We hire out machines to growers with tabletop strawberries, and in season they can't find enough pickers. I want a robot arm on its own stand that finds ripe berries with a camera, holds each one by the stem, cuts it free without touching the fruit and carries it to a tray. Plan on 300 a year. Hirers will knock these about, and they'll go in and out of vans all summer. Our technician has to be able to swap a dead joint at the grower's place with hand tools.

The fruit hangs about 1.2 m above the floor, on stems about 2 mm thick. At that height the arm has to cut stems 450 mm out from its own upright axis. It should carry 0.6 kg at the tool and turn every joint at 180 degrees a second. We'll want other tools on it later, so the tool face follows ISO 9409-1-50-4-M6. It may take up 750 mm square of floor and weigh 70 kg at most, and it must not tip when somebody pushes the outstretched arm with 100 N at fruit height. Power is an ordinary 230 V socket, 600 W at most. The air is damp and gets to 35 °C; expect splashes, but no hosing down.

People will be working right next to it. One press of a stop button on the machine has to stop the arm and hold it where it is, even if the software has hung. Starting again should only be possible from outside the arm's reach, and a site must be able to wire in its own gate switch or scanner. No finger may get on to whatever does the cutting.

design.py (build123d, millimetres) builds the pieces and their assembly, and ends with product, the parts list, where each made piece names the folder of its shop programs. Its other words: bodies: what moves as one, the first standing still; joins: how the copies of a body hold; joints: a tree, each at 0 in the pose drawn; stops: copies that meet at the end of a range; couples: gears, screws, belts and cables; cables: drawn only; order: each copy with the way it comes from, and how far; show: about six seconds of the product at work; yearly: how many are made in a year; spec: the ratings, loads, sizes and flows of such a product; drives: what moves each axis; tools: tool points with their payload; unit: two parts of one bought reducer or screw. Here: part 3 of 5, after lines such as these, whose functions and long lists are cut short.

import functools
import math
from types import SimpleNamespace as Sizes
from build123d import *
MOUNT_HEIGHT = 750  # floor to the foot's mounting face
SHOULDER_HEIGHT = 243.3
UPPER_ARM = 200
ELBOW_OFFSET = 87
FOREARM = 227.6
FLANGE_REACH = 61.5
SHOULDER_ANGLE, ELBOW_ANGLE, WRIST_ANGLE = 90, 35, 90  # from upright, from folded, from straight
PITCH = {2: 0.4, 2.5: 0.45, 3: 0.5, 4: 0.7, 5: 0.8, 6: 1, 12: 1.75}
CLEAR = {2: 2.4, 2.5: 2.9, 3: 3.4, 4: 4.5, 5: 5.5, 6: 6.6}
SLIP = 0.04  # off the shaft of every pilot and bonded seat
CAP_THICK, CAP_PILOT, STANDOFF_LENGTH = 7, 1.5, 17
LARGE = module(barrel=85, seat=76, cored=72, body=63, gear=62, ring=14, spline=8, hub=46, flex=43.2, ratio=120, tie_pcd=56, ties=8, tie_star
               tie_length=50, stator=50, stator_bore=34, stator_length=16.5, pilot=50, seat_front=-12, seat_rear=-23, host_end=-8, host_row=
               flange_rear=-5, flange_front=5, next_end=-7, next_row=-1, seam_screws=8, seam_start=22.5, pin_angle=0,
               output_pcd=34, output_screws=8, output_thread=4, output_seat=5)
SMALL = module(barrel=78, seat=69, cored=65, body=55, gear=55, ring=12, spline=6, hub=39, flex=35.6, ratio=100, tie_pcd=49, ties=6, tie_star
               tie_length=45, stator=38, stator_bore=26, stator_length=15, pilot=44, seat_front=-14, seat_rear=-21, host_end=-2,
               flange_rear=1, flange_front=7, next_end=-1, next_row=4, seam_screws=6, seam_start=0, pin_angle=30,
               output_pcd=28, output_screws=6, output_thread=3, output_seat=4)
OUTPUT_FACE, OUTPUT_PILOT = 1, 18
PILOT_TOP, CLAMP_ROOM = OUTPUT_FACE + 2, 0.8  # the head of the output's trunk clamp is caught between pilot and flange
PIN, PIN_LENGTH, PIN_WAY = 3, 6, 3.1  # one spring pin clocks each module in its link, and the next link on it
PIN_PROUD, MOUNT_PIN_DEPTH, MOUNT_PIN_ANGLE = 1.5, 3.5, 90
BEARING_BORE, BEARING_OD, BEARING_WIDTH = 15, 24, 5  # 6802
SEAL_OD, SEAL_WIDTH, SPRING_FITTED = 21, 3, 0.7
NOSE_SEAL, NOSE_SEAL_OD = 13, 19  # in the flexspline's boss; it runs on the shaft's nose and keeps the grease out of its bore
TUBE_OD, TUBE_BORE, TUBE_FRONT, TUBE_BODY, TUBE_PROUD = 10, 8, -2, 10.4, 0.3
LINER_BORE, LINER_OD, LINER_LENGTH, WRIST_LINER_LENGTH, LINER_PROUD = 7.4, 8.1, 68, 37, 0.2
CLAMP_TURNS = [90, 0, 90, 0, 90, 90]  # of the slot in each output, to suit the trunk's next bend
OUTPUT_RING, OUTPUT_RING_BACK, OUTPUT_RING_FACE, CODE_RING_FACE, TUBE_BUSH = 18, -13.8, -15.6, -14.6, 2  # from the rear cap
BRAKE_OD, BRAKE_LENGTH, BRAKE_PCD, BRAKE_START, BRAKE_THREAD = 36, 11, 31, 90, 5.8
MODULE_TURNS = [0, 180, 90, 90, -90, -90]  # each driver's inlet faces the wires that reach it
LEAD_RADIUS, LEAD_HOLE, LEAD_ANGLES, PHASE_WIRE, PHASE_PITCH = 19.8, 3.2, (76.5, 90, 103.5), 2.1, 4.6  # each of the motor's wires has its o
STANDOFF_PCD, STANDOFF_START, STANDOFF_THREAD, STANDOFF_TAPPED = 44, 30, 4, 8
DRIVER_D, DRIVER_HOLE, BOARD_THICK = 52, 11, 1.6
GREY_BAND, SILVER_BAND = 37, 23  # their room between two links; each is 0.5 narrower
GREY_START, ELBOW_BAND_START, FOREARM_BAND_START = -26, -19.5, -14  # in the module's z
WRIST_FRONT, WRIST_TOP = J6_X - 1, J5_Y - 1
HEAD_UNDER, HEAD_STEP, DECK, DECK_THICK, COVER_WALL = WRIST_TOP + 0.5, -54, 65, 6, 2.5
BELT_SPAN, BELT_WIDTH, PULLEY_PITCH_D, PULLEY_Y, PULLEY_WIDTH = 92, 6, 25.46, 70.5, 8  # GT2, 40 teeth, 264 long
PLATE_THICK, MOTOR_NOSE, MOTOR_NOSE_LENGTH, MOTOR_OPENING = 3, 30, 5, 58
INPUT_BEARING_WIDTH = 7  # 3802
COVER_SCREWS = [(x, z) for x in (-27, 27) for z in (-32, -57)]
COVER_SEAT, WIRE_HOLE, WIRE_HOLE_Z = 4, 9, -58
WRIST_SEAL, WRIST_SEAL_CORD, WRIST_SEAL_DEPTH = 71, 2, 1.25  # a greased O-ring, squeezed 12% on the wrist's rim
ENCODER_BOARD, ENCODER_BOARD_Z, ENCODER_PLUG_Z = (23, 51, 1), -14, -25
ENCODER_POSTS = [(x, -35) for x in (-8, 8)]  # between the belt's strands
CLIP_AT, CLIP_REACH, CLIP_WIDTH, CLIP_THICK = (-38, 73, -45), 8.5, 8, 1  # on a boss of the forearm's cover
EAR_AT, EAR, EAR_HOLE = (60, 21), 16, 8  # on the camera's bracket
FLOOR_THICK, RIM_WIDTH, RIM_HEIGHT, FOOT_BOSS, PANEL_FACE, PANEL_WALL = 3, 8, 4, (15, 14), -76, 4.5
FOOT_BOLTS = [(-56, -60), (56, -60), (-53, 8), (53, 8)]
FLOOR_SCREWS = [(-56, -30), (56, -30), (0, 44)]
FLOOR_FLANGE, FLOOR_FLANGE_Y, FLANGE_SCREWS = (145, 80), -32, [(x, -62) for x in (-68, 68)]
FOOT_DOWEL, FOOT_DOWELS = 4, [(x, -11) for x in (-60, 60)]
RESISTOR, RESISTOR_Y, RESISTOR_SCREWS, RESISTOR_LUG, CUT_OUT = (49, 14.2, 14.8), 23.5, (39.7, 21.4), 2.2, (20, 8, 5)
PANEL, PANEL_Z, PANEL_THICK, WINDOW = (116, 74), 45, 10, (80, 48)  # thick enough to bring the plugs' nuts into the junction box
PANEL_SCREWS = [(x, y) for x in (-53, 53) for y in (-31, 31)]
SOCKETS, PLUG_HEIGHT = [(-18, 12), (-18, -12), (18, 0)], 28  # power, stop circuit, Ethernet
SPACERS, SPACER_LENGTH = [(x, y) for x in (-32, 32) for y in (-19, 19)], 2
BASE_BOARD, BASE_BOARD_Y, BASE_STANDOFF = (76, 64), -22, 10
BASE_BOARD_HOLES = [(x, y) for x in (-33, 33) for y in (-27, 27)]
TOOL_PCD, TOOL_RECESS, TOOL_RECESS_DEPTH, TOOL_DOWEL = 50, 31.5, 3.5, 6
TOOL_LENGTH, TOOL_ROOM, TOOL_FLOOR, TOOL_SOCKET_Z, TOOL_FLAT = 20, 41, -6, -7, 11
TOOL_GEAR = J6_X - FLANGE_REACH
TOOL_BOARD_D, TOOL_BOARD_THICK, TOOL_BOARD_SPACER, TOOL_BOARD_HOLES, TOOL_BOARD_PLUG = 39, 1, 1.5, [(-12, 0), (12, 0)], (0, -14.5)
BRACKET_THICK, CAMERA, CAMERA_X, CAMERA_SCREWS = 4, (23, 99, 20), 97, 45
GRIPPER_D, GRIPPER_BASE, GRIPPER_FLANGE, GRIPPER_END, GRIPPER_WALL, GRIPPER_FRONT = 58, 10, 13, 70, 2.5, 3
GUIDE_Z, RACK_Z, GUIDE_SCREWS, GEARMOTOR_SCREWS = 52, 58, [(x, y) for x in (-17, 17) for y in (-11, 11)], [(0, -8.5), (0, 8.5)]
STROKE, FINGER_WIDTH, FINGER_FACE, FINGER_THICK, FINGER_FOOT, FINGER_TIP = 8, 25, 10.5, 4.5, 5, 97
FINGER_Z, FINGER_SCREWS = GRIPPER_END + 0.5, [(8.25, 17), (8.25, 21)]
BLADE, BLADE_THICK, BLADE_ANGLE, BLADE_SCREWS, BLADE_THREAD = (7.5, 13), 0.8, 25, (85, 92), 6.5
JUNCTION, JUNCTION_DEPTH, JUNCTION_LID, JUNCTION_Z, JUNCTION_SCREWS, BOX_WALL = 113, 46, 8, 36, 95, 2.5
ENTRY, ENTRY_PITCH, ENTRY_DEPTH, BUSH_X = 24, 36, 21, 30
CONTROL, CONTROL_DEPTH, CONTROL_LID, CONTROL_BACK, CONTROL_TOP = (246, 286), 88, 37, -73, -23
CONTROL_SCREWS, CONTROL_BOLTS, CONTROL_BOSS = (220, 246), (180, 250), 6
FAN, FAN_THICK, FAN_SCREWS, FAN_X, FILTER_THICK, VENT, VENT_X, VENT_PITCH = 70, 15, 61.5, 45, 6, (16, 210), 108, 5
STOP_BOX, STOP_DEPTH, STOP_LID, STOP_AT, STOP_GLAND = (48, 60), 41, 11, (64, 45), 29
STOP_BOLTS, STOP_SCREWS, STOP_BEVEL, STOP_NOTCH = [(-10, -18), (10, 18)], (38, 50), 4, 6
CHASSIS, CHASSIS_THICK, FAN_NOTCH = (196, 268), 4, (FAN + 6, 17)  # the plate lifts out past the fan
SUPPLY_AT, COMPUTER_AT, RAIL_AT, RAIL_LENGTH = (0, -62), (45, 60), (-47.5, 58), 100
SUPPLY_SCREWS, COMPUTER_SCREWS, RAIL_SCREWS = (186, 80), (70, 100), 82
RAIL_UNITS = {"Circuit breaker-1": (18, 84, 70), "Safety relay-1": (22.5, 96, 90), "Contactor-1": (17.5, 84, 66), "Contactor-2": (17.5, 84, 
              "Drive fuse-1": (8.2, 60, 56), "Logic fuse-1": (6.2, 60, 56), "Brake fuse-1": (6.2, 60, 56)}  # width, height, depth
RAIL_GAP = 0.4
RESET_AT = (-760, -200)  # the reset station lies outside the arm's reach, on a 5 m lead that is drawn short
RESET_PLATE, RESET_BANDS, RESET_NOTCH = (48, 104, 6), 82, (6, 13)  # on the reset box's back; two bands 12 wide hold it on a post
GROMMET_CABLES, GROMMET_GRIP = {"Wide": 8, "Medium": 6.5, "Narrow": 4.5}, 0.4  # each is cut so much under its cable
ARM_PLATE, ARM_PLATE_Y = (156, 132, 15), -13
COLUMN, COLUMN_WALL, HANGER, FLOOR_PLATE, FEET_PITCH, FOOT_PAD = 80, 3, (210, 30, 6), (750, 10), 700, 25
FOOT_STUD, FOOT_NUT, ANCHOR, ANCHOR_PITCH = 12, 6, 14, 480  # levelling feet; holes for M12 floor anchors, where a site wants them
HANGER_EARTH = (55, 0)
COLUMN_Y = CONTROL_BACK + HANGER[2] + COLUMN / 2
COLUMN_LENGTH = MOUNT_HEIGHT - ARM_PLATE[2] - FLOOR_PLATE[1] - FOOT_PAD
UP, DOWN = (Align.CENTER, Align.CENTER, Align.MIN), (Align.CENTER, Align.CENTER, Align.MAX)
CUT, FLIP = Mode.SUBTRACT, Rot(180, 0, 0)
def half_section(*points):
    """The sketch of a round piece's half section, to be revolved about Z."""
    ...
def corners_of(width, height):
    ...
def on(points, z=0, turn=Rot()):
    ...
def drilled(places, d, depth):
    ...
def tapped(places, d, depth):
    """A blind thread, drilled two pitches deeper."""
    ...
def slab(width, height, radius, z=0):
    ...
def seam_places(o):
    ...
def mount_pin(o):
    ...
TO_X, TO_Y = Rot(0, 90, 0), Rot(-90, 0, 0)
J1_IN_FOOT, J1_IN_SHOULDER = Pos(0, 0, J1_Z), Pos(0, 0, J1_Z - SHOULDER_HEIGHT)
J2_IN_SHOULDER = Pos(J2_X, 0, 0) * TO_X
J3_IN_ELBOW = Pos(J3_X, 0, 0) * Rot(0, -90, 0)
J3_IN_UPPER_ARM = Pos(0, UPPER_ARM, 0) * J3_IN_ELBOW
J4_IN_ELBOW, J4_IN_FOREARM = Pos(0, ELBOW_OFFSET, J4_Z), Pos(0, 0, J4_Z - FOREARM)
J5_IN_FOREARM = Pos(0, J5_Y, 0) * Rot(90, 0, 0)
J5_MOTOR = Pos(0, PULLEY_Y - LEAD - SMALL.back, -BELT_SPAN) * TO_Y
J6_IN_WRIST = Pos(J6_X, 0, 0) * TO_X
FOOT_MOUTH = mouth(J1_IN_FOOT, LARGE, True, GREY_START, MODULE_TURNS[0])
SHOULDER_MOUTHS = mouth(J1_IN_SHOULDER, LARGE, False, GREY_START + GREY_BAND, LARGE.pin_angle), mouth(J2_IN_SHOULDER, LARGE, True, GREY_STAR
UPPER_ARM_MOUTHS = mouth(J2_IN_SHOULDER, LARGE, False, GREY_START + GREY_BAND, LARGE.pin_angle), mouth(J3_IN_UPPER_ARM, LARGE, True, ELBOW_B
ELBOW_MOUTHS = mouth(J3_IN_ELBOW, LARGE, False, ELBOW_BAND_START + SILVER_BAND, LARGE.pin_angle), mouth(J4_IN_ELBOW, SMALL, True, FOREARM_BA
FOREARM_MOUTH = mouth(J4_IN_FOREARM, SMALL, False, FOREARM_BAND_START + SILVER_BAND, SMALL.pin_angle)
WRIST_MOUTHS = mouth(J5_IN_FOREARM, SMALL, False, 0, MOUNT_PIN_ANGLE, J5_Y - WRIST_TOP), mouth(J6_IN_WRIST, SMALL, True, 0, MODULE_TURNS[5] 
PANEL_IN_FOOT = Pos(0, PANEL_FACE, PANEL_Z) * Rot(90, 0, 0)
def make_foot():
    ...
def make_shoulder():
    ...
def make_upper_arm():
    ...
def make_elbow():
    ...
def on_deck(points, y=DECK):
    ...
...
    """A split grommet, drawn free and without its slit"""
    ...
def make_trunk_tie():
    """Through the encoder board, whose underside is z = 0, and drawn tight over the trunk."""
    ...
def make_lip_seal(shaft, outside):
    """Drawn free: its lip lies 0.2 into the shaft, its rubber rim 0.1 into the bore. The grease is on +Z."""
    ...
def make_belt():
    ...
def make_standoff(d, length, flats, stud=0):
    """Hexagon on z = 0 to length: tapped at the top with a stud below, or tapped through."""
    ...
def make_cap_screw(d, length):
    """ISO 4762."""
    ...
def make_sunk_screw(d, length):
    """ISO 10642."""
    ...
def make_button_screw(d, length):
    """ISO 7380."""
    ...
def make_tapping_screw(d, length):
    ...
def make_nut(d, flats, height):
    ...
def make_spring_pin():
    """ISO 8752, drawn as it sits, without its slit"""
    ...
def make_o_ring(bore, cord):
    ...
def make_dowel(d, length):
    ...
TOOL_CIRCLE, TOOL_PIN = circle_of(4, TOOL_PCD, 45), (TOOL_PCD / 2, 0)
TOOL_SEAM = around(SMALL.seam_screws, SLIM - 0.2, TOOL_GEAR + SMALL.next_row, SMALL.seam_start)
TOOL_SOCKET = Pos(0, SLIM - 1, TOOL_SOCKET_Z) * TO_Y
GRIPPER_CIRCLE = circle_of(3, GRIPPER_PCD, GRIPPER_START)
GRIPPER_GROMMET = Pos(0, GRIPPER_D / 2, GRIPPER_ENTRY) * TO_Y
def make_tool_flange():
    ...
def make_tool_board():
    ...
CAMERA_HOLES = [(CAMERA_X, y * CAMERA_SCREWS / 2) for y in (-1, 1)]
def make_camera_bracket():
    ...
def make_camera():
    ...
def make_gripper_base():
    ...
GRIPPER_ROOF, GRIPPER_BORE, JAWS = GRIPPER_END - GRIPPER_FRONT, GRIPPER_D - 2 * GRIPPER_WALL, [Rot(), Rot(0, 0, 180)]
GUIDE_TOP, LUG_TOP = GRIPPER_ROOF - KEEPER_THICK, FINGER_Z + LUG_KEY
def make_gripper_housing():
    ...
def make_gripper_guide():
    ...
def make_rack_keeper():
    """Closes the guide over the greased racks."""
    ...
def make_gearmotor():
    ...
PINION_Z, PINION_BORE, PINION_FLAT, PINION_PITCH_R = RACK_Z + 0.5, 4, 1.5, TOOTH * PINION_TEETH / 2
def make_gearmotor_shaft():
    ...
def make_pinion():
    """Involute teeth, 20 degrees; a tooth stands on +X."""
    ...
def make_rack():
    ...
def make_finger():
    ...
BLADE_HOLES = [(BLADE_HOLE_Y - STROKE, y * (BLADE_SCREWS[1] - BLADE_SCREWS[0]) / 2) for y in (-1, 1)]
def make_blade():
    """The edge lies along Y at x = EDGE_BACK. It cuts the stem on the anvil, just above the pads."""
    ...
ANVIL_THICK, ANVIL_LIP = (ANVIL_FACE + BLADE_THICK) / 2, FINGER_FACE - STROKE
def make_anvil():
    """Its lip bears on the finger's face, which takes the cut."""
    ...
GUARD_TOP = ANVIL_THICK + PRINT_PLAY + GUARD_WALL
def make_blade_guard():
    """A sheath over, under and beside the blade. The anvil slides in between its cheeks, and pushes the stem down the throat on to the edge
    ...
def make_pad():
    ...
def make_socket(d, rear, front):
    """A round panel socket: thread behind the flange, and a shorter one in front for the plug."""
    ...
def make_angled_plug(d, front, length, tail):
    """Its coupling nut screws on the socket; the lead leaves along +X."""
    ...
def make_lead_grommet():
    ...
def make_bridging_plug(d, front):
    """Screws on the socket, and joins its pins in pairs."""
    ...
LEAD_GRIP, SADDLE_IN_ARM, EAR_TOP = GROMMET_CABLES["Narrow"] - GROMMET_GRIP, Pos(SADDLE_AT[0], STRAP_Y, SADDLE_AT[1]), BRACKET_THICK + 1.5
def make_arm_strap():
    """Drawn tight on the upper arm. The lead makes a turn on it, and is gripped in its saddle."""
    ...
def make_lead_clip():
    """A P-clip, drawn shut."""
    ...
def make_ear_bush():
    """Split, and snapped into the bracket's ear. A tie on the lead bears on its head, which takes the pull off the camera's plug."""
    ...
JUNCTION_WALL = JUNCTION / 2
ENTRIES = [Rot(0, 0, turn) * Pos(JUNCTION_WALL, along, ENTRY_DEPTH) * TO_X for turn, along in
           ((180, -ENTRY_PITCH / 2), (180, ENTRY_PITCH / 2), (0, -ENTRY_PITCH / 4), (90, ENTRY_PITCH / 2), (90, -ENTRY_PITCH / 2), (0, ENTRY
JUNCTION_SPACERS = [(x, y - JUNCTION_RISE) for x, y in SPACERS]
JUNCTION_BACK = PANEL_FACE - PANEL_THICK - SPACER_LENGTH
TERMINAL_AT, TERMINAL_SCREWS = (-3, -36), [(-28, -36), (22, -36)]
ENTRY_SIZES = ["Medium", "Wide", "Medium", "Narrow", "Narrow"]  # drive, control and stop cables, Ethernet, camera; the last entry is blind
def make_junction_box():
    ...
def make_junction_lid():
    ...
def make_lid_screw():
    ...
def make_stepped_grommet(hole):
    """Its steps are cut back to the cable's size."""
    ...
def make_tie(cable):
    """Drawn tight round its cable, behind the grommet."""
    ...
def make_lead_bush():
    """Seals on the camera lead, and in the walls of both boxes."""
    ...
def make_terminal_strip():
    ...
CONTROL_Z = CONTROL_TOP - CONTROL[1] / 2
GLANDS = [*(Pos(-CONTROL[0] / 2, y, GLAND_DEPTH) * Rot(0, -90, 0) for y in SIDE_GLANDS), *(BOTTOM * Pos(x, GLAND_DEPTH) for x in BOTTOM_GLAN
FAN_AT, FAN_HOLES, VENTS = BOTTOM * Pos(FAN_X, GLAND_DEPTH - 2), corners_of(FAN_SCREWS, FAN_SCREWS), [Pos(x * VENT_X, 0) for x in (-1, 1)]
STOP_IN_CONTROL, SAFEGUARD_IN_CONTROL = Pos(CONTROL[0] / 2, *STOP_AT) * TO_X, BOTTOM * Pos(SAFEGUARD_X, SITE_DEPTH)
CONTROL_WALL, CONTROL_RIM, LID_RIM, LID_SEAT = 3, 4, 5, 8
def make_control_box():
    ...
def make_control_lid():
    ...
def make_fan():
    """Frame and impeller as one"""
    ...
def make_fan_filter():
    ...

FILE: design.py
def make_vent():
    with BuildPart() as vent:
        extrude(slab(VENT[0] + 4, VENT[1] + 4, 3), -1.5)
        extrude(slab(VENT[0] - 0.4, VENT[1] - 0.4, 2), CONTROL_WALL)
        with GridLocations(1, VENT_PITCH, 1, VENT[1] // VENT_PITCH - 1):
            Box(VENT[0] - 2.6, VENT_PITCH - 1, 10, mode=CUT)
    return vent.part


def make_gland(d, flats, height):
    with BuildPart() as gland:
        with BuildSketch():
            RegularPolygon(flats / 2, 6, major_radius=False)
        extrude(amount=3.5)
        revolve(half_section((0, -8), (d, -8), (d, 0), (d - 0.8, 0), (d - 0.8, 5.5), (flats * 1.11, 5.5), (flats * 1.11, height - 6), (flats * 1.05, height - 4), (d - 0.8, height), (0, height)), Axis.Z)
        drilled([Pos(0, 0, height)], d * 0.6, height + 8)
    return gland.part


STOP_GLAND_AT = Pos(0, STOP_BOX[1] / 2, STOP_GLAND) * TO_Y


def stop_plan():
    with BuildSketch() as plan:
        Rectangle(*STOP_BOX)
        chamfer(plan.vertices(), STOP_BEVEL)
    return plan.sketch


def make_stop_box():
    with BuildPart() as box:
        extrude(stop_plan(), STOP_DEPTH)
        extrude(slab(STOP_BOX[0] - 2 * BOX_WALL, STOP_BOX[1] - 2 * BOX_WALL, 4, BOX_WALL), STOP_DEPTH, mode=CUT)
        with Locations(on(corners_of(*STOP_SCREWS))):
            Cylinder(3.5, STOP_DEPTH, align=UP)
        with Locations(on(corners_of(*STOP_BOX))):
            Box(2 * STOP_NOTCH, 2 * STOP_NOTCH, STOP_NOTCH + 2, align=UP, mode=CUT)
        drilled(on(corners_of(*STOP_SCREWS), STOP_DEPTH), 2.2, 12)
        drilled(on(STOP_BOLTS, BOX_WALL), CLEAR[4], BOX_WALL)
        drilled([STOP_GLAND_AT], 12.2, BOX_WALL)
    return box.part


def make_stop_lid():
    with BuildPart() as lid:
        extrude(stop_plan(), STOP_LID)
        fillet(lid.edges().group_by(Axis.Z)[-1], 1.5)
        with BuildSketch():
            Rectangle(STOP_BOX[0] - 2 * BOX_WALL, STOP_BOX[1] - 2 * BOX_WALL)
            with Locations(*corners_of(*STOP_BOX)):
                RectangleRounded(20, 20, 5, mode=CUT)
        extrude(amount=STOP_LID - BOX_WALL, mode=CUT)
        for corner in on(corners_of(*STOP_BOX), 5):
            extrude(corner * slab(17, 17, 3.5), STOP_LID, mode=CUT)  # the screws' recesses run out to the corners
        drilled(on(corners_of(*STOP_SCREWS), STOP_LID), 3.2, STOP_LID)
        drilled([Pos(0, 0, STOP_LID)], 22.3, BOX_WALL)  # IEC 60947-5-1 panel hole
    return lid.part


def make_stop_collar():
    return make_round((0, -10), (22, -10, 0.5), (22, 0), (29, 0), (29, 8, 1), (16, 8), (16, 4), (0, 4))


def make_stop_head():
    with BuildPart() as head:
        revolve(half_section((0, 4), (16, 4), (16, 8), (27, 8), (27, 12), (40, 17), (40, 24), (0, 26)), Axis.Z)
        fillet(head.edges().filter_by(GeomType.CIRCLE).sort_by(Axis.Z)[-1], 3)
    return head.part


def make_reset_button():
    """Bezel and flush cap as one"""
    return make_round((0, -10), (22, -10, 0.5), (22, 0), (29, 0), (29, 10, 1), (24, 10), (24, 9), (0, 9))


def make_reset_plate():
    """The bands lie in its notches, beyond both ends of the box."""
    with BuildPart() as plate:
        extrude(slab(*RESET_PLATE[:2], 4), -RESET_PLATE[2])
        with Locations(on(corners_of(RESET_PLATE[0], RESET_BANDS))):
            Box(*RESET_NOTCH, 20, mode=CUT)
        drilled(on(STOP_BOLTS), 4, RESET_PLATE[2])
    return plate.part


def make_contact_block():
    with BuildPart() as block:
        extrude(slab(29, 30, 3), -32)
        drilled([Pos()], 22, 8.5)
        with Locations((0, 0, -32)):
            Box(1, 30, 30, mode=CUT)
    return block.part


def screws_of(at, pattern):
    return [(at[0] + x, at[1] + y) for x, y in corners_of(*pattern)]


SUPPLY_HOLES, COMPUTER_HOLES = screws_of(SUPPLY_AT, SUPPLY_SCREWS), screws_of(COMPUTER_AT, COMPUTER_SCREWS)
RAIL_HOLES, EARTH_HOLES = [(RAIL_AT[0] + x * RAIL_SCREWS / 2, RAIL_AT[1]) for x in (-1, 1)], [(-60, -124), (-25, -124)]


def make_chassis_plate():
    with BuildPart() as plate:
        with BuildSketch() as plan:
            Rectangle(*CHASSIS)
            with Locations((FAN_X, -CHASSIS[1] / 2)):
                Rectangle(*FAN_NOTCH, align=(Align.CENTER, Align.MIN), mode=CUT)
            fillet(plan.vertices(), 4)
        extrude(amount=CHASSIS_THICK)
        drilled(on(corners_of(*CONTROL_BOLTS), CHASSIS_THICK), CLEAR[6], CHASSIS_THICK)
        drilled(on(SUPPLY_HOLES + COMPUTER_HOLES + RAIL_HOLES + EARTH_HOLES, CHASSIS_THICK), 4, CHASSIS_THICK)
    return plate.part


def make_flanged_unit(size, pattern, ribs):
    """A ribbed metal case on a mounting flange."""
    with BuildPart() as unit:
        Box(*size, align=UP)
        Box(max(size[0], pattern[0] + 10), max(size[1], pattern[1] + 10), 1.5, align=UP)
        with Locations((0, 0, size[2])):
            with GridLocations(6, 1, ribs, 1):
                Box(3, size[1] - 20, 6, mode=CUT)
        drilled(on(corners_of(*pattern), 1.5), CLEAR[4], 1.5)
    return unit.part


def make_din_rail():
    """EN 60715, 35 x 7.5."""
    with BuildPart() as rail:
        with BuildSketch(Plane.YZ):
            Polygon((0, 0), (13.5, 0), (13.5, 6.5), (17.5, 6.5), (17.5, 7.5), (12.5, 7.5), (12.5, 1), (0, 1), align=None)
            mirror(about=Plane.YZ)
        extrude(amount=RAIL_LENGTH / 2, both=True)
        drilled(on([(x - RAIL_AT[0], 0) for x, _ in RAIL_HOLES], 1), CLEAR[4], 1)
    return rail.part


def make_rail_unit(width, height, depth):
    """Switchgear that clips on the rail."""
    with BuildPart() as unit:
        with BuildSketch(Plane.YZ):
            Polygon((0, 7.5), (17.5, 7.5), (17.5, 6.5), (16.9, 6.5), (17.9, 4), (height / 2, 4), (height / 2, depth - 20), (22.5, depth - 20), (22.5, depth), (0, depth), align=None)
            mirror(about=Plane.YZ)
        extrude(amount=width / 2, both=True)
        drilled(on([(x * width / 4, y * (height / 2 - 7)) for x, y in corners_of(2, 2)], depth - 20), min(5, 0.4 * width), 5)
    return unit.part


# ================================================================ stand
def make_arm_plate():
    with BuildPart() as plate:
        extrude(Pos(0, ARM_PLATE_Y) * slab(*ARM_PLATE[:2], 3), -ARM_PLATE[2])
        drilled(on(FOOT_BOLTS), CLEAR[6], ARM_PLATE[2])
        tapped(on(FLANGE_SCREWS), 4, 9)
        drilled(on(FOOT_DOWELS), FOOT_DOWEL, ARM_PLATE[2])
    return plate.part


def make_column():
    with BuildPart() as column:
        extrude(slab(COLUMN, COLUMN, 2 * COLUMN_WALL), COLUMN_LENGTH)
        extrude(slab(COLUMN - 2 * COLUMN_WALL, COLUMN - 2 * COLUMN_WALL, COLUMN_WALL), COLUMN_LENGTH, mode=CUT)
    return column.part


HANGER_HOLES = [(x * CONTROL_BOLTS[0] / 2, 0) for x in (-1, 1)]


def make_hanger():
    with BuildPart() as hanger:
        extrude(slab(*HANGER[:2], 4), HANGER[2])
        drilled(on(HANGER_HOLES, HANGER[2]), 6, HANGER[2])
        drilled(on([HANGER_EARTH], HANGER[2]), 4, HANGER[2])
    return hanger.part


def make_floor_plate():
    with BuildPart() as plate:
        extrude(slab(FLOOR_PLATE[0], FLOOR_PLATE[0], 25), FLOOR_PLATE[1])
        drilled(on(corners_of(FEET_PITCH, FEET_PITCH), FLOOR_PLATE[1]), FOOT_STUD, FLOOR_PLATE[1])
        drilled(on(corners_of(ANCHOR_PITCH, ANCHOR_PITCH), FLOOR_PLATE[1]), ANCHOR, FLOOR_PLATE[1])
        drilled([Pos(0, 0, FLOOR_PLATE[1])], 20, FLOOR_PLATE[1])  # vents and drains the column
    return plate.part


def make_mains_plug():
    """CEE 7/7."""
    with BuildPart() as plug:
        revolve(half_section((0, 0), (36, 0, 1), (36, 19), (22, 34), (12, 56), (0, 56)), Axis.Z)
        with Locations(on([(-9.5, 0), (9.5, 0)])):
            Cylinder(2.4, 19, align=DOWN)
    return plug.part


FOOT_BASE, FOOT_TOP = 13, FOOT_PAD + FLOOR_PLATE[1] + 8


def make_machine_foot():
    return make_round((0, 0), (50, 0, 1.5), (50, FOOT_BASE - 5), (24, FOOT_BASE), (FOOT_STUD, FOOT_BASE), (FOOT_STUD, FOOT_TOP, 1), (0, FOOT_TOP))


# ================================================================ places
FOOT = Pos(0, 0, MOUNT_HEIGHT)
SHOULDER = FOOT * Pos(0, 0, SHOULDER_HEIGHT)
ARM = SHOULDER * Rot(90 - SHOULDER_ANGLE, 0, 0)
ELBOW = ARM * Pos(0, UPPER_ARM, 0) * Rot(90 - ELBOW_ANGLE, 0, 0)
WRIST = ELBOW * Pos(0, ELBOW_OFFSET, FOREARM)  # the forearm's frame too
TOOL = WRIST * Pos(FLANGE_REACH, 0, 0) * Rot(ELBOW_ANGLE - 90, 0, 0) * TO_X * Rot(0, 0, 180)
SIZE = [LARGE] * 3 + [SMALL] * 3

GEARS = [FOOT * J1_IN_FOOT, SHOULDER * J2_IN_SHOULDER, ARM * J3_IN_UPPER_ARM, ELBOW * J4_IN_ELBOW, WRIST * J5_IN_FOREARM, WRIST * J6_IN_WRIST]
OUTPUTS = [*GEARS[:2], ELBOW * J3_IN_ELBOW, *GEARS[3:5], TOOL * Pos(0, 0, TOOL_GEAR)]
MOTORS = [at * Rot(0, 0, turn) for at, turn in zip([*GEARS[:4], WRIST * J5_MOTOR, GEARS[5]], MODULE_TURNS)]
CAPS = [at * Pos(0, 0, m.cap) for at, m in zip(MOTORS, SIZE)]
DRIVERS = [at * Pos(0, 0, -STANDOFF_LENGTH) * FLIP for at in CAPS]
BEARINGS = [at * Pos(0, 0, z) for at, m in zip(MOTORS, SIZE) for z in (m.wall, m.rear - BEARING_WIDTH)]
IN_LINE = [0, 1, 2, 3, 5]  # the joints whose motor stands behind their gear
SEAMS = [[link * p for p in seam_places(o)] for link, o in ((FOOT, FOOT_MOUTH), (SHOULDER, SHOULDER_MOUTHS[0]), (SHOULDER, SHOULDER_MOUTHS[1]), (ARM, UPPER_ARM_MOUTHS[0]),
                                                            (ARM, UPPER_ARM_MOUTHS[1]), (ELBOW, ELBOW_MOUTHS[0]), (WRIST, FOREARM_MOUTH))] + [[TOOL * p for p in TOOL_SEAM]]
MOUNTS = [at * p for at, z, turn in ((GEARS[3], SMALL.seat_front, Rot()), (GEARS[4], SMALL.flange_rear, FLIP), (GEARS[5], SMALL.seat_front, Rot())) for p in on(MOUNT_CIRCLE, z, turn)]
HOST_PINS = [at * rim_pin(LARGE, LARGE.host_row)[0] for at in MOTORS[:3]]
FLANGE_PINS = {k: OUTPUTS[k] * rim_pin(SIZE[k], SIZE[k].next_row)[0] for k in IN_LINE}
MOUNT_PINS = [ELBOW * mount_pin(ELBOW_MOUTHS[1]), *(WRIST * mount_pin(o) for o in WRIST_MOUTHS)]
READERS = [*CAPS[:4], GEARS[4] * Pos(0, 0, BEARING_CAP_FACE), CAPS[5]]  # the faces that carry each output encoder's board
MOUTHS = [at * Pos(0, 0, -STANDOFF_LENGTH - (BOARD_THICK if k in IN_LINE else ENCODER_BOARD[2])) for k, at in enumerate(READERS)]  # where each cable tube passes its board
OUTPUT_CLAMPS = [at * Pos(0, 0, PILOT_TOP) * Rot(0, 0, turn) for at, turn in zip(OUTPUTS, CLAMP_TURNS)]
BOARD_CLAMPS = [DRIVERS[k] * Pos(0, 0, GUIDE_FACE) * Rot(0, 0, 90) for k in IN_LINE]
CLIP, EAR_ON_TOOL = WRIST * CLIP_ON_COVER, TOOL * Pos(*EAR_AT)
ENCODER_BOARD_AT = WRIST * on_deck([(0, ENCODER_BOARD_Z)], DECK + STANDOFF_LENGTH)[0]
PULLEYS = [GEARS[4] * Pos(0, 0, INPUT_REAR) * FLIP, MOTORS[4] * Pos(0, 0, SMALL.back + 0.5)]
MOTOR_PLATE = WRIST * on_deck([(0, -BELT_SPAN)])[0]
REAR_PANEL = FOOT * PANEL_IN_FOOT
BASE_BOARD_AT = FOOT * Pos(0, BASE_BOARD_Y, FLOOR_THICK + BASE_STANDOFF)
RESISTOR_AT = FOOT * Pos(0, RESISTOR_Y, FLOOR_THICK)
FEET = [Pos(x, y + COLUMN_Y) for x, y in corners_of(FEET_PITCH, FEET_PITCH)]
SOCKET_AT = [REAR_PANEL * p for p in on(SOCKETS, PANEL_THICK)]
PLUG_AT = [at * Pos(0, 0, 2) * Rot(0, 0, turn) for at, turn in zip(SOCKET_AT, (180, 0, 125))]
TOOL_PLUG = TOOL * TOOL_SOCKET * Pos(0, 0, 2)
TOOL_BOARD_TOP = TOOL_FLOOR - TOOL_BOARD_SPACER - TOOL_BOARD_THICK
JUNCTION_AT = FOOT * Pos(0, JUNCTION_BACK, JUNCTION_Z) * Rot(90, 0, 0)
CONTROL_AT = FOOT * Pos(0, CONTROL_BACK, CONTROL_Z) * Rot(90, 0, 0)
CHASSIS_AT = CONTROL_AT * Pos(0, 0, CONTROL_BOSS + CHASSIS_THICK)
STOP_AT_BOX = CONTROL_AT * STOP_IN_CONTROL
BUTTON = STOP_AT_BOX * Pos(0, 0, STOP_DEPTH + STOP_LID)
RESET_BOX = Pos(*RESET_AT, RESET_PLATE[2]) * Rot(0, 0, -90)
RESET = RESET_BOX * Pos(0, 0, STOP_DEPTH + STOP_LID)
SAFEGUARD = CONTROL_AT * SAFEGUARD_IN_CONTROL
RAIL_STEPS = [width + RAIL_GAP for width, _, _ in RAIL_UNITS.values()]
RAIL_X = [RAIL_AT[0] - sum(RAIL_STEPS) / 2 + sum(RAIL_STEPS[:n]) + step / 2 for n, step in enumerate(RAIL_STEPS)]
EARTHS = [*(CHASSIS_AT * p for p in on(EARTH_HOLES)), CONTROL_AT * Pos(HANGER_EARTH[0], -CONTROL_BOLTS[1] / 2, -HANGER[2]) * FLIP]
FAN_IN_BOX = CONTROL_AT * FAN_AT
MAINS_PLUG = Pos(-450, 60, 18) * Rot(90, 0, 0)
CUTTERS = [TOOL * Pos(FINGER_WIDTH / 2, side * STROKE, sum(BLADE_SCREWS) / 2) * TO_X * Rot(0, 0, side * 90) for side in (1, -1)]  # blade, anvil

if __name__ == "__main__":
    large, small = MOTORS[:3], [MOTORS[3], GEARS[4], MOTORS[5]]
    m3x6, m3x10, m3x12, sunk_m3x8 = make_button_screw(3, 6), make_cap_screw(3, 10), make_cap_screw(3, 12), make_sunk_screw(3, 8)
    button_m3x8, lid_screw, gland = make_button_screw(3, 8), make_lid_screw(), make_gland(16, 19, 25)
    stop_box, stop_lid, stop_gland, contacts, nose_seal = make_stop_box(), make_stop_lid(), make_gland(12, 15, 16), make_contact_block(), make_lip_seal(NOSE_SEAL, NOSE_SEAL_OD)
    socket, plug, spring_pin = make_socket(12, 10, 9), make_angled_plug(12, 9, PLUG_HEIGHT, 20), make_spring_pin()
    switchgear = [CHASSIS_AT * Pos(x, RAIL_AT[1]) * make_rail_unit(*size) for x, size in zip(RAIL_X, RAIL_UNITS.values())]
    entries = {size: [JUNCTION_AT * p for p, its in zip(ENTRIES, ENTRY_SIZES) if its == size] for size in GROMMET_CABLES}

    def copies(piece, places):
        return [place * piece for place in places]

    assembly = Compound(children=[
        # stand
        Pos(0, COLUMN_Y, FOOT_PAD) * make_floor_plate(),  # Floor plate-1
        *copies(make_machine_foot(), FEET),  # Machine foot
        *copies(make_nut(FOOT_STUD, 18, FOOT_NUT), [at * Pos(0, 0, FOOT_PAD - FOOT_NUT) for at in FEET]),  # Foot nut
        Pos(0, COLUMN_Y, FOOT_PAD + FLOOR_PLATE[1]) * make_column(),  # Column-1
        FOOT * make_arm_plate(),  # Arm plate-1
        *copies(make_hanger(), [CONTROL_AT * Pos(0, y * CONTROL_BOLTS[1] / 2, -HANGER[2]) for y in (-1, 1)]),  # Hanger
        # links
        FOOT * make_foot(),  # Foot-1
        SHOULDER * make_shoulder(),  # Shoulder-1
        ARM * make_upper_arm(),  # Upper arm-1
        ELBOW * make_elbow(),  # Elbow-1
        WRIST * make_forearm(),  # Forearm-1
        WRIST * make_forearm_cover(),  # Forearm cover-1
        WRIST * make_wrist(),  # Wrist-1
        TOOL * make_tool_flange(),  # Tool flange-1
        *copies(make_grey_band(), [GEARS[0] * Pos(0, 0, GREY_START) * Rot(0, 0, 90), GEARS[1] * Pos(0, 0, GREY_START)]),  # Grey band
        *copies(make_silver_band(), [GEARS[1] * Pos(0, 0, GREY_START - SILVER_BAND), GEARS[2] * Pos(0, 0, ELBOW_BAND_START) * Rot(0, 0, 180)]),  # Silver band
        GEARS[3] * Pos(0, 0, FOREARM_BAND_START) * Rot(0, 0, 90) * make_forearm_band(),  # Forearm band-1
        *copies(sunk_m3x8, sum(SEAMS, [])),  # Seam screw
        *copies(m3x12, MOUNTS),  # Mount screw
        *copies(spring_pin, [at * Pos(0, 0, PIN_PROUD - PIN_LENGTH) for at in (*HOST_PINS, *FLANGE_PINS.values())]),  # Rim pin
        *copies(spring_pin, [at * Pos(0, 0, -MOUNT_PIN_DEPTH) for at in MOUNT_PINS]),  # Mount pin
        *copies(button_m3x8, [WRIST * p for p in on_deck(COVER_SCREWS, DECK + COVER_SEAT)]),  # Cover screw
        # foot
        FOOT * make_foot_floor(),  # Foot floor-1
        *copies(sunk_m3x8, [FOOT * p for p in on(FLOOR_SCREWS, 0.1, FLIP)]),  # Floor screw
        *copies(make_cap_screw(6, 25), [FOOT * p for p in on(FOOT_BOLTS, -ARM_PLATE[2], FLIP)]),  # Foot bolt
        *copies(make_dowel(FOOT_DOWEL, 12), [FOOT * p for p in on(FOOT_DOWELS, FLOOR_THICK - 12.2)]),  # Foot dowel
        *copies(make_cap_screw(4, 10), [FOOT * p for p in on(FLANGE_SCREWS, FLOOR_THICK)]),  # Flange screw
        RESISTOR_AT * make_brake_resistor(),  # Braking resistor-1
        RESISTOR_AT * Pos(0, 0, RESISTOR[2]) * make_cut_out(),  # Thermal cut-out-1
        *copies(make_cap_screw(3, 5), [RESISTOR_AT * p for p in on(RESISTOR_HOLES, RESISTOR_LUG)]),  # Resistor screw
        BASE_BOARD_AT * make_base_board(),  # Base board-1
        *copies(make_standoff(3, BASE_STANDOFF, 5.5), [FOOT * p for p in on(FLOOR_STANDOFFS, FLOOR_THICK)]),  # Base standoff
        *copies(make_sunk_screw(3, 6), [FOOT * p for p in on(FLOOR_STANDOFFS, 0.1, FLIP)]),  # Standoff screw
        *copies(m3x6, [BASE_BOARD_AT * p for p in on(BASE_BOARD_HOLES, BOARD_THICK)]),  # Base board screw
        REAR_PANEL * make_rear_panel(),  # Rear panel-1
        *copies(make_button_screw(3, 16), [REAR_PANEL * p for p in on(PANEL_SCREWS, PANEL_THICK)]),  # Panel screw
        SOCKET_AT[0] * socket,  # Power socket-1
        SOCKET_AT[1] * socket,  # Stop socket-1
        SOCKET_AT[2] * socket,  # Ethernet socket-1
        REAR_PANEL * Pos(0, 0, PANEL_THICK) * make_panel_gasket(),  # Panel gasket-1
        PLUG_AT[0] * plug,  # Power plug-1
        PLUG_AT[1] * plug,  # Stop plug-1
        PLUG_AT[2] * plug,  # Ethernet plug-1
        *copies(make_ring(3.2, 7, 0, SPACER_LENGTH), [REAR_PANEL * p for p in on(SPACERS, PANEL_THICK)]),  # Spacer
        # joints 1 to 3
        *copies(make_large_housing(), large),  # Large housing
        *copies(make_large_cap(), large),  # Large rear cap
        *copies(make_large_rotor_shaft(), large),  # Large rotor shaft
        *copies(make_stator(LARGE), large),  # Large stator
        *copies(make_magnet_rotor(LARGE), large),  # Large magnet rotor
        *copies(make_outer_ring(LARGE), large),  # Large crossed roller outer ring
        *copies(make_inner_ring(LARGE), OUTPUTS[:3]),  # Large crossed roller inner ring
        *copies(make_circular_spline(LARGE), large),  # Large circular spline
        *copies(make_flexspline(LARGE), OUTPUTS[:3]),  # Large flexspline
        *copies(nose_seal, [at * Pos(0, 0, LARGE.floor - SEAL_WIDTH) * FLIP for at in OUTPUTS[:3]]),  # Large nose seal
        *copies(make_wave_generator(LARGE), large),  # Large wave generator
        *copies(make_large_output_flange(), OUTPUTS[:3]),  # Large output flange
        *copies(make_large_cable_tube(), large),  # Large cable tube
        *copies(make_v_ring(LARGE), large),  # Large V-ring
        *copies(make_cap_screw(3, LARGE.tie_length), [at * p for at in large for p in on(tie_circle(LARGE), LARGE.cap, FLIP)]),  # Large tie bolt
        *copies(make_cap_screw(LARGE.output_thread, 10), [at * p for at in OUTPUTS[:3] for p in on(output_circle(LARGE), LARGE.output_seat)]),  # Large output screw
        *copies(make_brake(), CAPS[:3]),  # Brake magnet
        *copies(make_brake_disc(), CAPS[:3]),  # Brake disc
        # joints 4 to 6
        *copies(make_small_housing(), small[::2]),  # Small housing
        *copies(make_small_cap(), MOTORS[3:]),  # Small rear cap
        *copies(make_small_rotor_shaft(), MOTORS[3:]),  # Small rotor shaft
        *copies(make_stator(SMALL), MOTORS[3:]),  # Small stator
        *copies(make_magnet_rotor(SMALL), MOTORS[3:]),  # Small magnet rotor
        *copies(make_outer_ring(SMALL), small),  # Small crossed roller outer ring
        *copies(make_inner_ring(SMALL), OUTPUTS[3:]),  # Small crossed roller inner ring
        *copies(make_circular_spline(SMALL), small),  # Small circular spline
        *copies(make_flexspline(SMALL), OUTPUTS[3:]),  # Small flexspline
        *copies(nose_seal, [at * Pos(0, 0, SMALL.floor - SEAL_WIDTH) * FLIP for at in OUTPUTS[3:]]),  # Small nose seal
        *copies(make_wave_generator(SMALL), small),  # Small wave generator
        *copies(make_small_output_flange(), OUTPUTS[3::2]),  # Small output flange
        *copies(make_small_cable_tube(), small[::2]),  # Small cable tube
        *copies(make_v_ring(SMALL), small[::2]),  # Small V-ring
        *copies(make_cap_screw(3, SMALL.tie_length), [at * p for at in small[::2] for p in on(tie_circle(SMALL), SMALL.cap, FLIP)]),  # Small tie bolt
        *copies(m3x10, [at * p for at in OUTPUTS[3:] for p in on(output_circle(SMALL), SMALL.output_seat)]),  # Output screw
        *copies(make_brake(), CAPS[3:]),  # Small brake magnet
        *copies(make_brake_disc(), CAPS[3:]),  # Small brake disc
        # the same in every joint
        *copies(make_bearing_ring(BEARING_OD, BEARING_WIDTH), BEARINGS),  # Rotor bearing outer ring
        *copies(make_bearing_ring(BEARING_BORE, BEARING_WIDTH), BEARINGS),  # Rotor bearing inner ring
        *copies(make_ring(20, BEARING_OD - 0.4, -SPRING_FITTED, 0), BEARINGS[1::2]),  # Wave spring
        *copies(make_lip_seal(BEARING_BORE, SEAL_OD), [GEARS[k] * Pos(0, 0, SIZE[k].back) for k in IN_LINE]),  # Shaft seal
        *copies(make_cap_screw(2, 16), [at * p for at in CAPS for p in on(BRAKE_CIRCLE, -BRAKE_LENGTH, FLIP)]),  # Brake screw
        *copies(make_motor_code_ring(), CAPS),  # Motor encoder ring
        *copies(make_ring(TUBE_OD, OUTPUT_RING, OUTPUT_RING_FACE, OUTPUT_RING_BACK), READERS),  # Output encoder ring
        *copies(make_ring(TUBE_OD + 0.03, DRIVER_HOLE - SLIP, 0, TUBE_BUSH), MOUTHS),  # Tube bush
        *copies(make_standoff(2.5, STANDOFF_LENGTH, 4.5, STANDOFF_THREAD), [*(at * p for at in CAPS for p in on(STANDOFF_CIRCLE, 0, FLIP)), *(WRIST * p for p in on_deck(ENCODER_POSTS))]),  # Driver standoff
        *copies(make_driver_board(), DRIVERS),  # Driver board
        *copies(make_wire_guide(), DRIVERS),  # Wire guide
        *copies(make_cap_screw(2.5, 8), [*(at * p for at in DRIVERS for p in on(DRIVER_HOLES, GUIDE_SEAT)), *(ENCODER_BOARD_AT * p for p in on(ENCODER_HOLES, ENCODER_BOARD[2]))]),  # Driver screw
        *copies(make_dowel(OUTPUT_DOWEL, 8), [at * Pos(*dowel_point(m), OUTPUT_FACE - OUTPUT_DOWEL_PROUD) for at, m in zip(OUTPUTS, SIZE)]),  # Output dowel
        *copies(make_ring(2.6, LEAD_HOLE + 0.1, 0, CAP_THICK + CAP_PILOT), [at * p for at in CAPS for p in on(LEAD_HOLES)]),  # Lead sleeve
        *copies(make_wire_liner(LINER_LENGTH), [MOUTHS[k] * Pos(0, 0, -TUBE_PROUD) for k in IN_LINE]),  # Wire liner
        *copies(make_trunk_clamp(), OUTPUT_CLAMPS + BOARD_CLAMPS),  # Trunk clamp
        # belt drive of joint 5
        WRIST * on_deck([(0, WIRE_HOLE_Z)])[0] * make_round((7.8, -8), (WIRE_HOLE - 0.1, -8, 0.3), (WIRE_HOLE - 0.1, 0), (WIRE_HOLE + 0.6, 0), (WIRE_HOLE + 0.6, 3.5), (7.8, 3.5, 0.4)),  # Deck bush-1
        MOTORS[4] * make_wrist_motor_housing(),  # Wrist motor housing-1
        *copies(m3x12, [MOTORS[4] * p for p in on(tie_circle(SMALL), SMALL.cap, FLIP)]),  # Wrist motor screw
        MOTOR_PLATE * make_motor_plate(),  # Motor plate-1
        *copies(button_m3x8, [MOTOR_PLATE * p for p in on(MOTOR_FACE_SCREWS + PLATE_HOLES, PLATE_THICK)]),  # Motor plate screw
        GEARS[4] * make_wrist_output_flange(),  # Wrist output flange-1
        GEARS[4] * make_wrist_input_shaft(),  # Wrist input shaft-1
        GEARS[4] * make_wrist_cable_tube(),  # Wrist cable tube-1
        GEARS[4] * make_wrist_bearing_cap(),  # Wrist bearing cap-1
        GEARS[4] * Pos(0, 0, INPUT_REAR) * make_bearing_ring(BEARING_OD, INPUT_BEARING_WIDTH),  # Input bearing outer ring-1
        GEARS[4] * Pos(0, 0, INPUT_REAR) * make_bearing_ring(BEARING_BORE, INPUT_BEARING_WIDTH),  # Input bearing inner ring-1
        *copies(make_cap_screw(3, 20), [GEARS[4] * p for p in on(tie_circle(SMALL), BEARING_CAP_FACE - PLATE_THICK, FLIP)]),  # Wrist gear screw
        PULLEYS[0] * make_pulley(flanged=False),  # Gear pulley-1
        PULLEYS[1] * make_pulley(flanged=True),  # Motor pulley-1
        WRIST * on_deck([(0, -BELT_SPAN / 2)], PULLEY_Y + 1.25)[0] * make_belt(),  # Belt-1
        ENCODER_BOARD_AT * make_wrist_encoder_board(),  # Wrist encoder board-1
        MOUTHS[4] * Pos(0, 0, -TUBE_PROUD) * make_wire_liner(WRIST_LINER_LENGTH),  # Wrist wire liner-1
        ENCODER_BOARD_AT * Pos(0, TRUNK_TIE_HOLES[0][1]) * make_trunk_tie(),  # Trunk tie-1
        WRIST * UNDER_HEAD * Pos(0, 0, (HEAD_UNDER - WRIST_TOP - WRIST_SEAL_DEPTH) / 2) * make_o_ring(WRIST_SEAL, WRIST_SEAL_CORD),  # Wrist seal-1
        # flange, camera, gripper
        TOOL * Pos(0, 0, TOOL_FLOOR - TOOL_BOARD_SPACER) * FLIP * make_tool_board(),  # Tool board-1
        *copies(make_ring(2.2, 4.5, -TOOL_BOARD_SPACER, 0), [TOOL * p for p in on(TOOL_BOARD_HOLES, TOOL_FLOOR)]),  # Tool board spacer
        *copies(make_cap_screw(2, 5), [TOOL * p for p in on(TOOL_BOARD_HOLES, TOOL_BOARD_TOP, FLIP)]),  # Tool board screw
        TOOL * TOOL_SOCKET * make_socket(8, 8, 7),  # Tool socket-1
        TOOL * TOOL_SOCKET * make_ring(6.2, 7.2, -16.5, -10.5),  # Socket sleeve-1
        TOOL_PLUG * make_angled_plug(8, 7, 18, 24),  # Tool plug-1
        TOOL * make_camera_bracket(),  # Camera bracket-1
        TOOL * Pos(CAMERA_X, 0, BRACKET_THICK) * make_camera(),  # Camera-1
        *copies(make_cap_screw(3, 8), [TOOL * p for p in on(CAMERA_HOLES, 0, FLIP)]),  # Camera screw
        TOOL * Pos(*TOOL_PIN, -6.5) * make_dowel(TOOL_DOWEL, 16),  # Tool dowel-1
        TOOL * make_gripper_base(),  # Gripper base-1
        *copies(make_sunk_screw(6, 20), [TOOL * p for p in on(TOOL_CIRCLE, GRIPPER_BASE - 0.1)]),  # Tool screw
        TOOL * make_gripper_housing(),  # Gripper housing-1
        *copies(button_m3x8, [TOOL * p for p in on(GRIPPER_CIRCLE, GRIPPER_FLANGE)]),  # Gripper screw
        TOOL * GRIPPER_GROMMET * make_lead_grommet(),  # Lead grommet-1
        TOOL * make_gripper_guide(),  # Gripper guide-1
        TOOL * Pos(0, 0, GUIDE_TOP) * make_rack_keeper(),  # Rack keeper-1
        *copies(make_sunk_screw(3, 12), [TOOL * p for p in on(GUIDE_SCREWS, GRIPPER_END - 0.1)]),  # Guide screw
        TOOL * Pos(0, 0, GUIDE_Z) * make_gearmotor(),  # Gripper motor-1
        TOOL * Pos(0, 0, GUIDE_Z) * make_gearmotor_shaft(),  # Gripper motor shaft-1
        *copies(make_cap_screw(2, 10), [TOOL * p for p in on(GEARMOTOR_SCREWS, RACK_Z)]),  # Gripper motor screw
        TOOL * Pos(0, 0, PINION_Z) * make_pinion(),  # Pinion-1
        *copies(make_rack(), [TOOL * jaw for jaw in JAWS]),  # Rack
        *copies(make_finger(), [TOOL * jaw for jaw in JAWS]),  # Finger
        *copies(make_cap_screw(2, 8), [TOOL * jaw * p for jaw in JAWS for p in on(FINGER_SCREWS, FINGER_Z + FINGER_FOOT)]),  # Finger screw
        *copies(make_pad(), [TOOL * jaw * Pos(0, FINGER_FACE, sum(BLADE_SCREWS) / 2) * Rot(90, 0, 0) for jaw in JAWS]),  # Pad
        CUTTERS[0] * Pos(0, 0, BLADE_THICK) * FLIP * make_blade(),  # Blade-1
        CUTTERS[1] * make_anvil(),  # Anvil-1
        CUTTERS[0] * make_blade_guard(),  # Blade guard-1
        *copies(make_sunk_screw(2, 8), [at * p for at, top in zip(CUTTERS, (GUARD_TOP, ANVIL_THICK)) for p in on(BLADE_HOLES, top - 0.1)]),  # Blade screw
        # holders of the camera lead
        ARM * make_arm_strap(),  # Arm strap-1
        CLIP * make_lead_clip(),  # Lead clip-1

        CLIP * Pos(0, 0, 2 * CLIP_THICK) * make_tapping_screw(2.9, 9.5),  # Clip screw-1
        EAR_ON_TOOL * make_ear_bush(),  # Ear bush-1
        # junction box
        JUNCTION_AT * make_junction_box(),  # Junction box-1
        JUNCTION_AT * Pos(0, 0, JUNCTION_DEPTH) * make_junction_lid(),  # Junction lid-1
        *copies(lid_screw, [JUNCTION_AT * p * Rot(0, 0, turn) for p, turn in zip(on(corners_of(JUNCTION_SCREWS, JUNCTION_SCREWS), JUNCTION_DEPTH + 3), (-35, 25, 5, -50))]),  # Junction lid screw
        *copies(make_button_screw(3, 10), [JUNCTION_AT * p for p in on(JUNCTION_SPACERS, BOX_WALL)]),  # Junction screw
        *copies(make_stepped_grommet(GROMMET_CABLES["Wide"] - GROMMET_GRIP), entries["Wide"]),  # Wide grommet
        *copies(make_stepped_grommet(GROMMET_CABLES["Medium"] - GROMMET_GRIP), entries["Medium"]),  # Medium grommet
        *copies(make_stepped_grommet(GROMMET_CABLES["Narrow"] - GROMMET_GRIP), entries["Narrow"]),  # Narrow grommet
        JUNCTION_AT * ENTRIES[5] * make_stepped_grommet(0),  # Blind grommet-1
        *copies(make_tie(GROMMET_CABLES["Wide"]), entries["Wide"]),  # Wide tie
        *copies(make_tie(GROMMET_CABLES["Medium"]), entries["Medium"]),  # Medium tie
        *copies(make_tie(GROMMET_CABLES["Narrow"]), [*entries["Narrow"], TOOL * GRIPPER_GROMMET * Pos(0, 0, -7.4), EAR_ON_TOOL * Pos(0, 0, EAR_TOP - 0.3)]),  # Narrow tie
        JUNCTION_AT * Pos(*TERMINAL_AT, BOX_WALL + 7) * make_terminal_strip(),  # Terminal strip-1
        *copies(make_tapping_screw(2.9, 19), [JUNCTION_AT * p for p in on(TERMINAL_SCREWS, BOX_WALL + 19)]),  # Terminal screw
        JUNCTION_AT * Pos(BUSH_X, BOX_WALL - JUNCTION_WALL, ENTRY_DEPTH) * TO_Y * make_lead_bush(),  # Lead bush-1
        # control box
        CONTROL_AT * make_control_box(),  # Control box-1
        CONTROL_AT * Pos(0, 0, CONTROL_DEPTH) * make_control_lid(),  # Control lid-1
        *copies(lid_screw, [CONTROL_AT * p * Rot(0, 0, turn) for p, turn in zip(on(corners_of(*CONTROL_SCREWS), CONTROL_DEPTH + 3), (0, 45, 0, -55))]),  # Control lid screw
        *copies(gland, [CONTROL_AT * p for p in GLANDS]),  # Gland
        *copies(make_nut(16, 22, 5), [CONTROL_AT * p * Pos(0, 0, -CONTROL_WALL - 5) for p in GLANDS]),  # Gland nut
        FAN_IN_BOX * Pos(0, 0, -CONTROL_WALL - FAN_THICK) * make_fan(),  # Fan-1
        FAN_IN_BOX * make_fan_filter(),  # Fan filter-1
        *copies(make_button_screw(4, 30), [FAN_IN_BOX * p for p in on(FAN_HOLES, FILTER_THICK)]),  # Fan screw
        *copies(make_nut(4, 7, 3.2), [FAN_IN_BOX * p for p in on(FAN_HOLES, -CONTROL_WALL - FAN_THICK - 3.2)]),  # Fan nut
        *copies(make_vent(), [CONTROL_AT * p for p in VENTS]),  # Vent
        CHASSIS_AT * Pos(0, 0, -CHASSIS_THICK) * make_chassis_plate(),  # Chassis plate-1
        *copies(make_button_screw(6, 16), [CHASSIS_AT * p for p in on(corners_of(*CONTROL_BOLTS))]),  # Control box bolt
        CHASSIS_AT * Pos(*SUPPLY_AT) * make_flanged_unit((174, 100, 40), SUPPLY_SCREWS, 24),  # Power supply-1
        CHASSIS_AT * Pos(*COMPUTER_AT) * make_flanged_unit((76, 88, 36), COMPUTER_SCREWS, 11),  # Vision computer-1
        CHASSIS_AT * Pos(*RAIL_AT) * make_din_rail(),  # DIN rail-1
        *copies(make_button_screw(4, 6), [CHASSIS_AT * p for p in on(SUPPLY_HOLES + COMPUTER_HOLES, 1.5) + on(RAIL_HOLES, 1)]),  # Chassis screw
        *copies(make_ring(4.3, 9, 0, 0.8), EARTHS),  # Earth tag
        *copies(make_button_screw(4, 6), [at * Pos(0, 0, 0.8) for at in EARTHS]),  # Earth screw
        switchgear[0],  # Circuit breaker-1
        switchgear[1],  # Safety relay-1
        *switchgear[2:4],  # Contactor
        switchgear[4],  # Drive fuse-1
        switchgear[5],  # Logic fuse-1
        switchgear[6],  # Brake fuse-1
        SAFEGUARD * socket,  # Safeguard socket-1
        SAFEGUARD * Pos(0, 0, -CONTROL_WALL - 3) * make_nut(12, 15, 3),  # Safeguard nut-1
        SAFEGUARD * Pos(0, 0, 2) * make_bridging_plug(12, 9),  # Safeguard plug-1
        MAINS_PLUG * make_mains_plug(),  # Mains plug-1
        # stop button
        STOP_AT_BOX * stop_box,  # Stop box-1
        STOP_AT_BOX * Pos(0, 0, STOP_DEPTH) * stop_lid,  # Stop lid-1
        *copies(make_tapping_screw(2.9, 13), [STOP_AT_BOX * p for p in on(corners_of(*STOP_SCREWS), STOP_DEPTH + 5)]),  # Stop lid screw
        *copies(make_cap_screw(4, 10), [STOP_AT_BOX * p for p in on(STOP_BOLTS, BOX_WALL)]),  # Stop box bolt
        *copies(make_nut(4, 7, 3.2), [STOP_AT_BOX * p for p in on(STOP_BOLTS, -CONTROL_WALL - 3.2)]),  # Stop box nut
        STOP_AT_BOX * STOP_GLAND_AT * stop_gland,  # Stop gland-1
        STOP_AT_BOX * STOP_GLAND_AT * Pos(0, 0, -BOX_WALL - 4) * make_nut(12, 15, 4),  # Stop gland nut-1
        BUTTON * make_stop_collar(),  # Stop collar-1
        BUTTON * make_stop_head(),  # Stop button-1
        BUTTON * Pos(0, 0, -BOX_WALL) * contacts,  # Stop contacts-1
        # reset station
        RESET_BOX * stop_box,  # Reset box-1
        RESET_BOX * make_reset_plate(),  # Reset plate-1
        *copies(make_cap_screw(4, 8), [RESET_BOX * p for p in on(STOP_BOLTS, BOX_WALL)]),  # Reset plate screw
        RESET_BOX * Pos(0, 0, STOP_DEPTH) * stop_lid,  # Reset lid-1
        *copies(make_tapping_screw(2.9, 13), [RESET_BOX * p for p in on(corners_of(*STOP_SCREWS), STOP_DEPTH + 5)]),  # Reset lid screw
        RESET_BOX * STOP_GLAND_AT * stop_gland,  # Reset gland-1
        RESET_BOX * STOP_GLAND_AT * Pos(0, 0, -BOX_WALL - 4) * make_nut(12, 15, 4),  # Reset gland nut-1
        RESET * make_reset_button(),  # Reset button-1
        RESET * Pos(0, 0, -BOX_WALL) * contacts,  # Reset contacts-1
    ])


# ================================================================ product
def point(place, *p):
    return [round(v, 3) for v in (place * Pos(*p)).position]


def way(place, x=0, y=0, z=0):
    return [round(v, 6) for v in ((place * Pos(x, y, z)).position - place.position).normalized()]


def named(piece, count, skip=0):
    return [f"{piece}-{skip + n + 1}" for n in range(count)]


def made(name, material, finish, **more):
    return {name: {"folder": name.lower().replace(" ", "_"), "material": material, "finish": finish, **more}}


def bought(name, what, finish=None, material=None, grams=None, threads=None):
    given = {"finish": finish, "material": material, "grams": grams, "threads": threads}
    return {name: {"bought": what, **{k: v for k, v in given.items() if v}}}


def threads(places, d, depth, pitch=None, male=False):
    return [{"male": male, "d": d, "pitch": pitch or PITCH[d], "from": point(p), "to": point(p, 0, 0, -depth)} for p in places]


def standoff_threads(d, length, stud=0):
    return threads([Pos()], d, stud, male=True) + threads([Pos(0, 0, length)], d, STANDOFF_TAPPED) if stud else threads([Pos(0, 0, length)], d, length)


def socket_threads(d, rear, front):
    return threads([Pos()], d, rear, 1, True) + threads([Pos(0, 0, 2 + front)], d, front, 1, True)


def module_pieces(size, m, gear, motor, grams):
    reducer = f"strain wave reducer size {gear}, {m.ratio}:1, short cup, with crossed roller output bearing and a {NOSE_SEAL} x {NOSE_SEAL_OD} lip seal for a hollow input shaft"
    return {**bought(f"{size} stator", motor, "copper", "steel", grams[0]), **bought(f"{size} magnet rotor", motor, "nickel", "steel", grams[1]),
            **bought(f"{size} crossed roller outer ring", reducer, "steel", "steel", grams[2], threads(on(tie_circle(m), -m.ring, FLIP), 3, 9)),
            **bought(f"{size} crossed roller inner ring", reducer, "steel", "steel", grams[3], threads(on(output_circle(m), OUTPUT_FACE), m.output_thread, 7.8)),
            **bought(f"{size} circular spline", reducer, "blackened steel", "steel", grams[4]), **bought(f"{size} flexspline", reducer, "steel", "steel", grams[5]),
            **bought(f"{size} wave generator", reducer, "steel", "steel", grams[6]), **bought(f"{size} nose seal", reducer, "black rubber", "rubber NBR", 1),
            **bought(f"{size} V-ring", f"V-ring seal V-{m.gear // 5 * 5}A", "black rubber", "rubber NBR", 4), **bought(f"{size} tie bolt", f"ISO4762 M3x{m.tie_length}"),
            **made(f"{size} housing", ALUMINIUM, "aluminium"), **made(f"{size} rear cap", ALUMINIUM, "aluminium"), **made(f"{size} output flange", ALUMINIUM, "aluminium"),
            **made(f"{size} rotor shaft", SHAFT_STEEL, "steel"), **made(f"{size} cable tube", ALUMINIUM, "aluminium")}


ALUMINIUM, SHEET, CAST, BAND_METAL, SHAFT_STEEL = "aluminium 6061-T6", "aluminium 5052-H32", "aluminium A356", "aluminium 7075-T6", "stainless steel 303"
WHITE, BOX_GREY = "white paint", "#d3d9d9 plastic"
BRAKE, SMALL_BRAKE = (f"spring-applied hollow-shaft brake 24 V {rating}" for rating in ("3 W, 0.3 N m", "2 W, 0.15 N m"))
BRAKING_RESISTOR = "aluminium-housed resistor 2.7 ohm 50 W, 500 W for a second, with thermal cut-out 130 C, 15 A at 24 V DC"
GEARMOTOR = "geared DC motor 22 mm 24 V 6 W, 84:1, with encoder"
JUNCTION_BOX, CONTROL_BOX, STOP_STATION = "junction box IP55, 105 x 105 x 50 inside", "enclosure IP66, 286 x 246 x 125", "push button enclosure, one way"
STOP_BUTTON = "emergency stop button 22 mm, 40 mm head, twist release, 2 NC, 24 V 3 A"
STAINLESS = ("Seam screw", "Camera screw", "Gripper screw", "Cover screw", "Blade screw", "Finger screw", "Guide screw", "Fan screw", "Flange screw", "Clip screw")
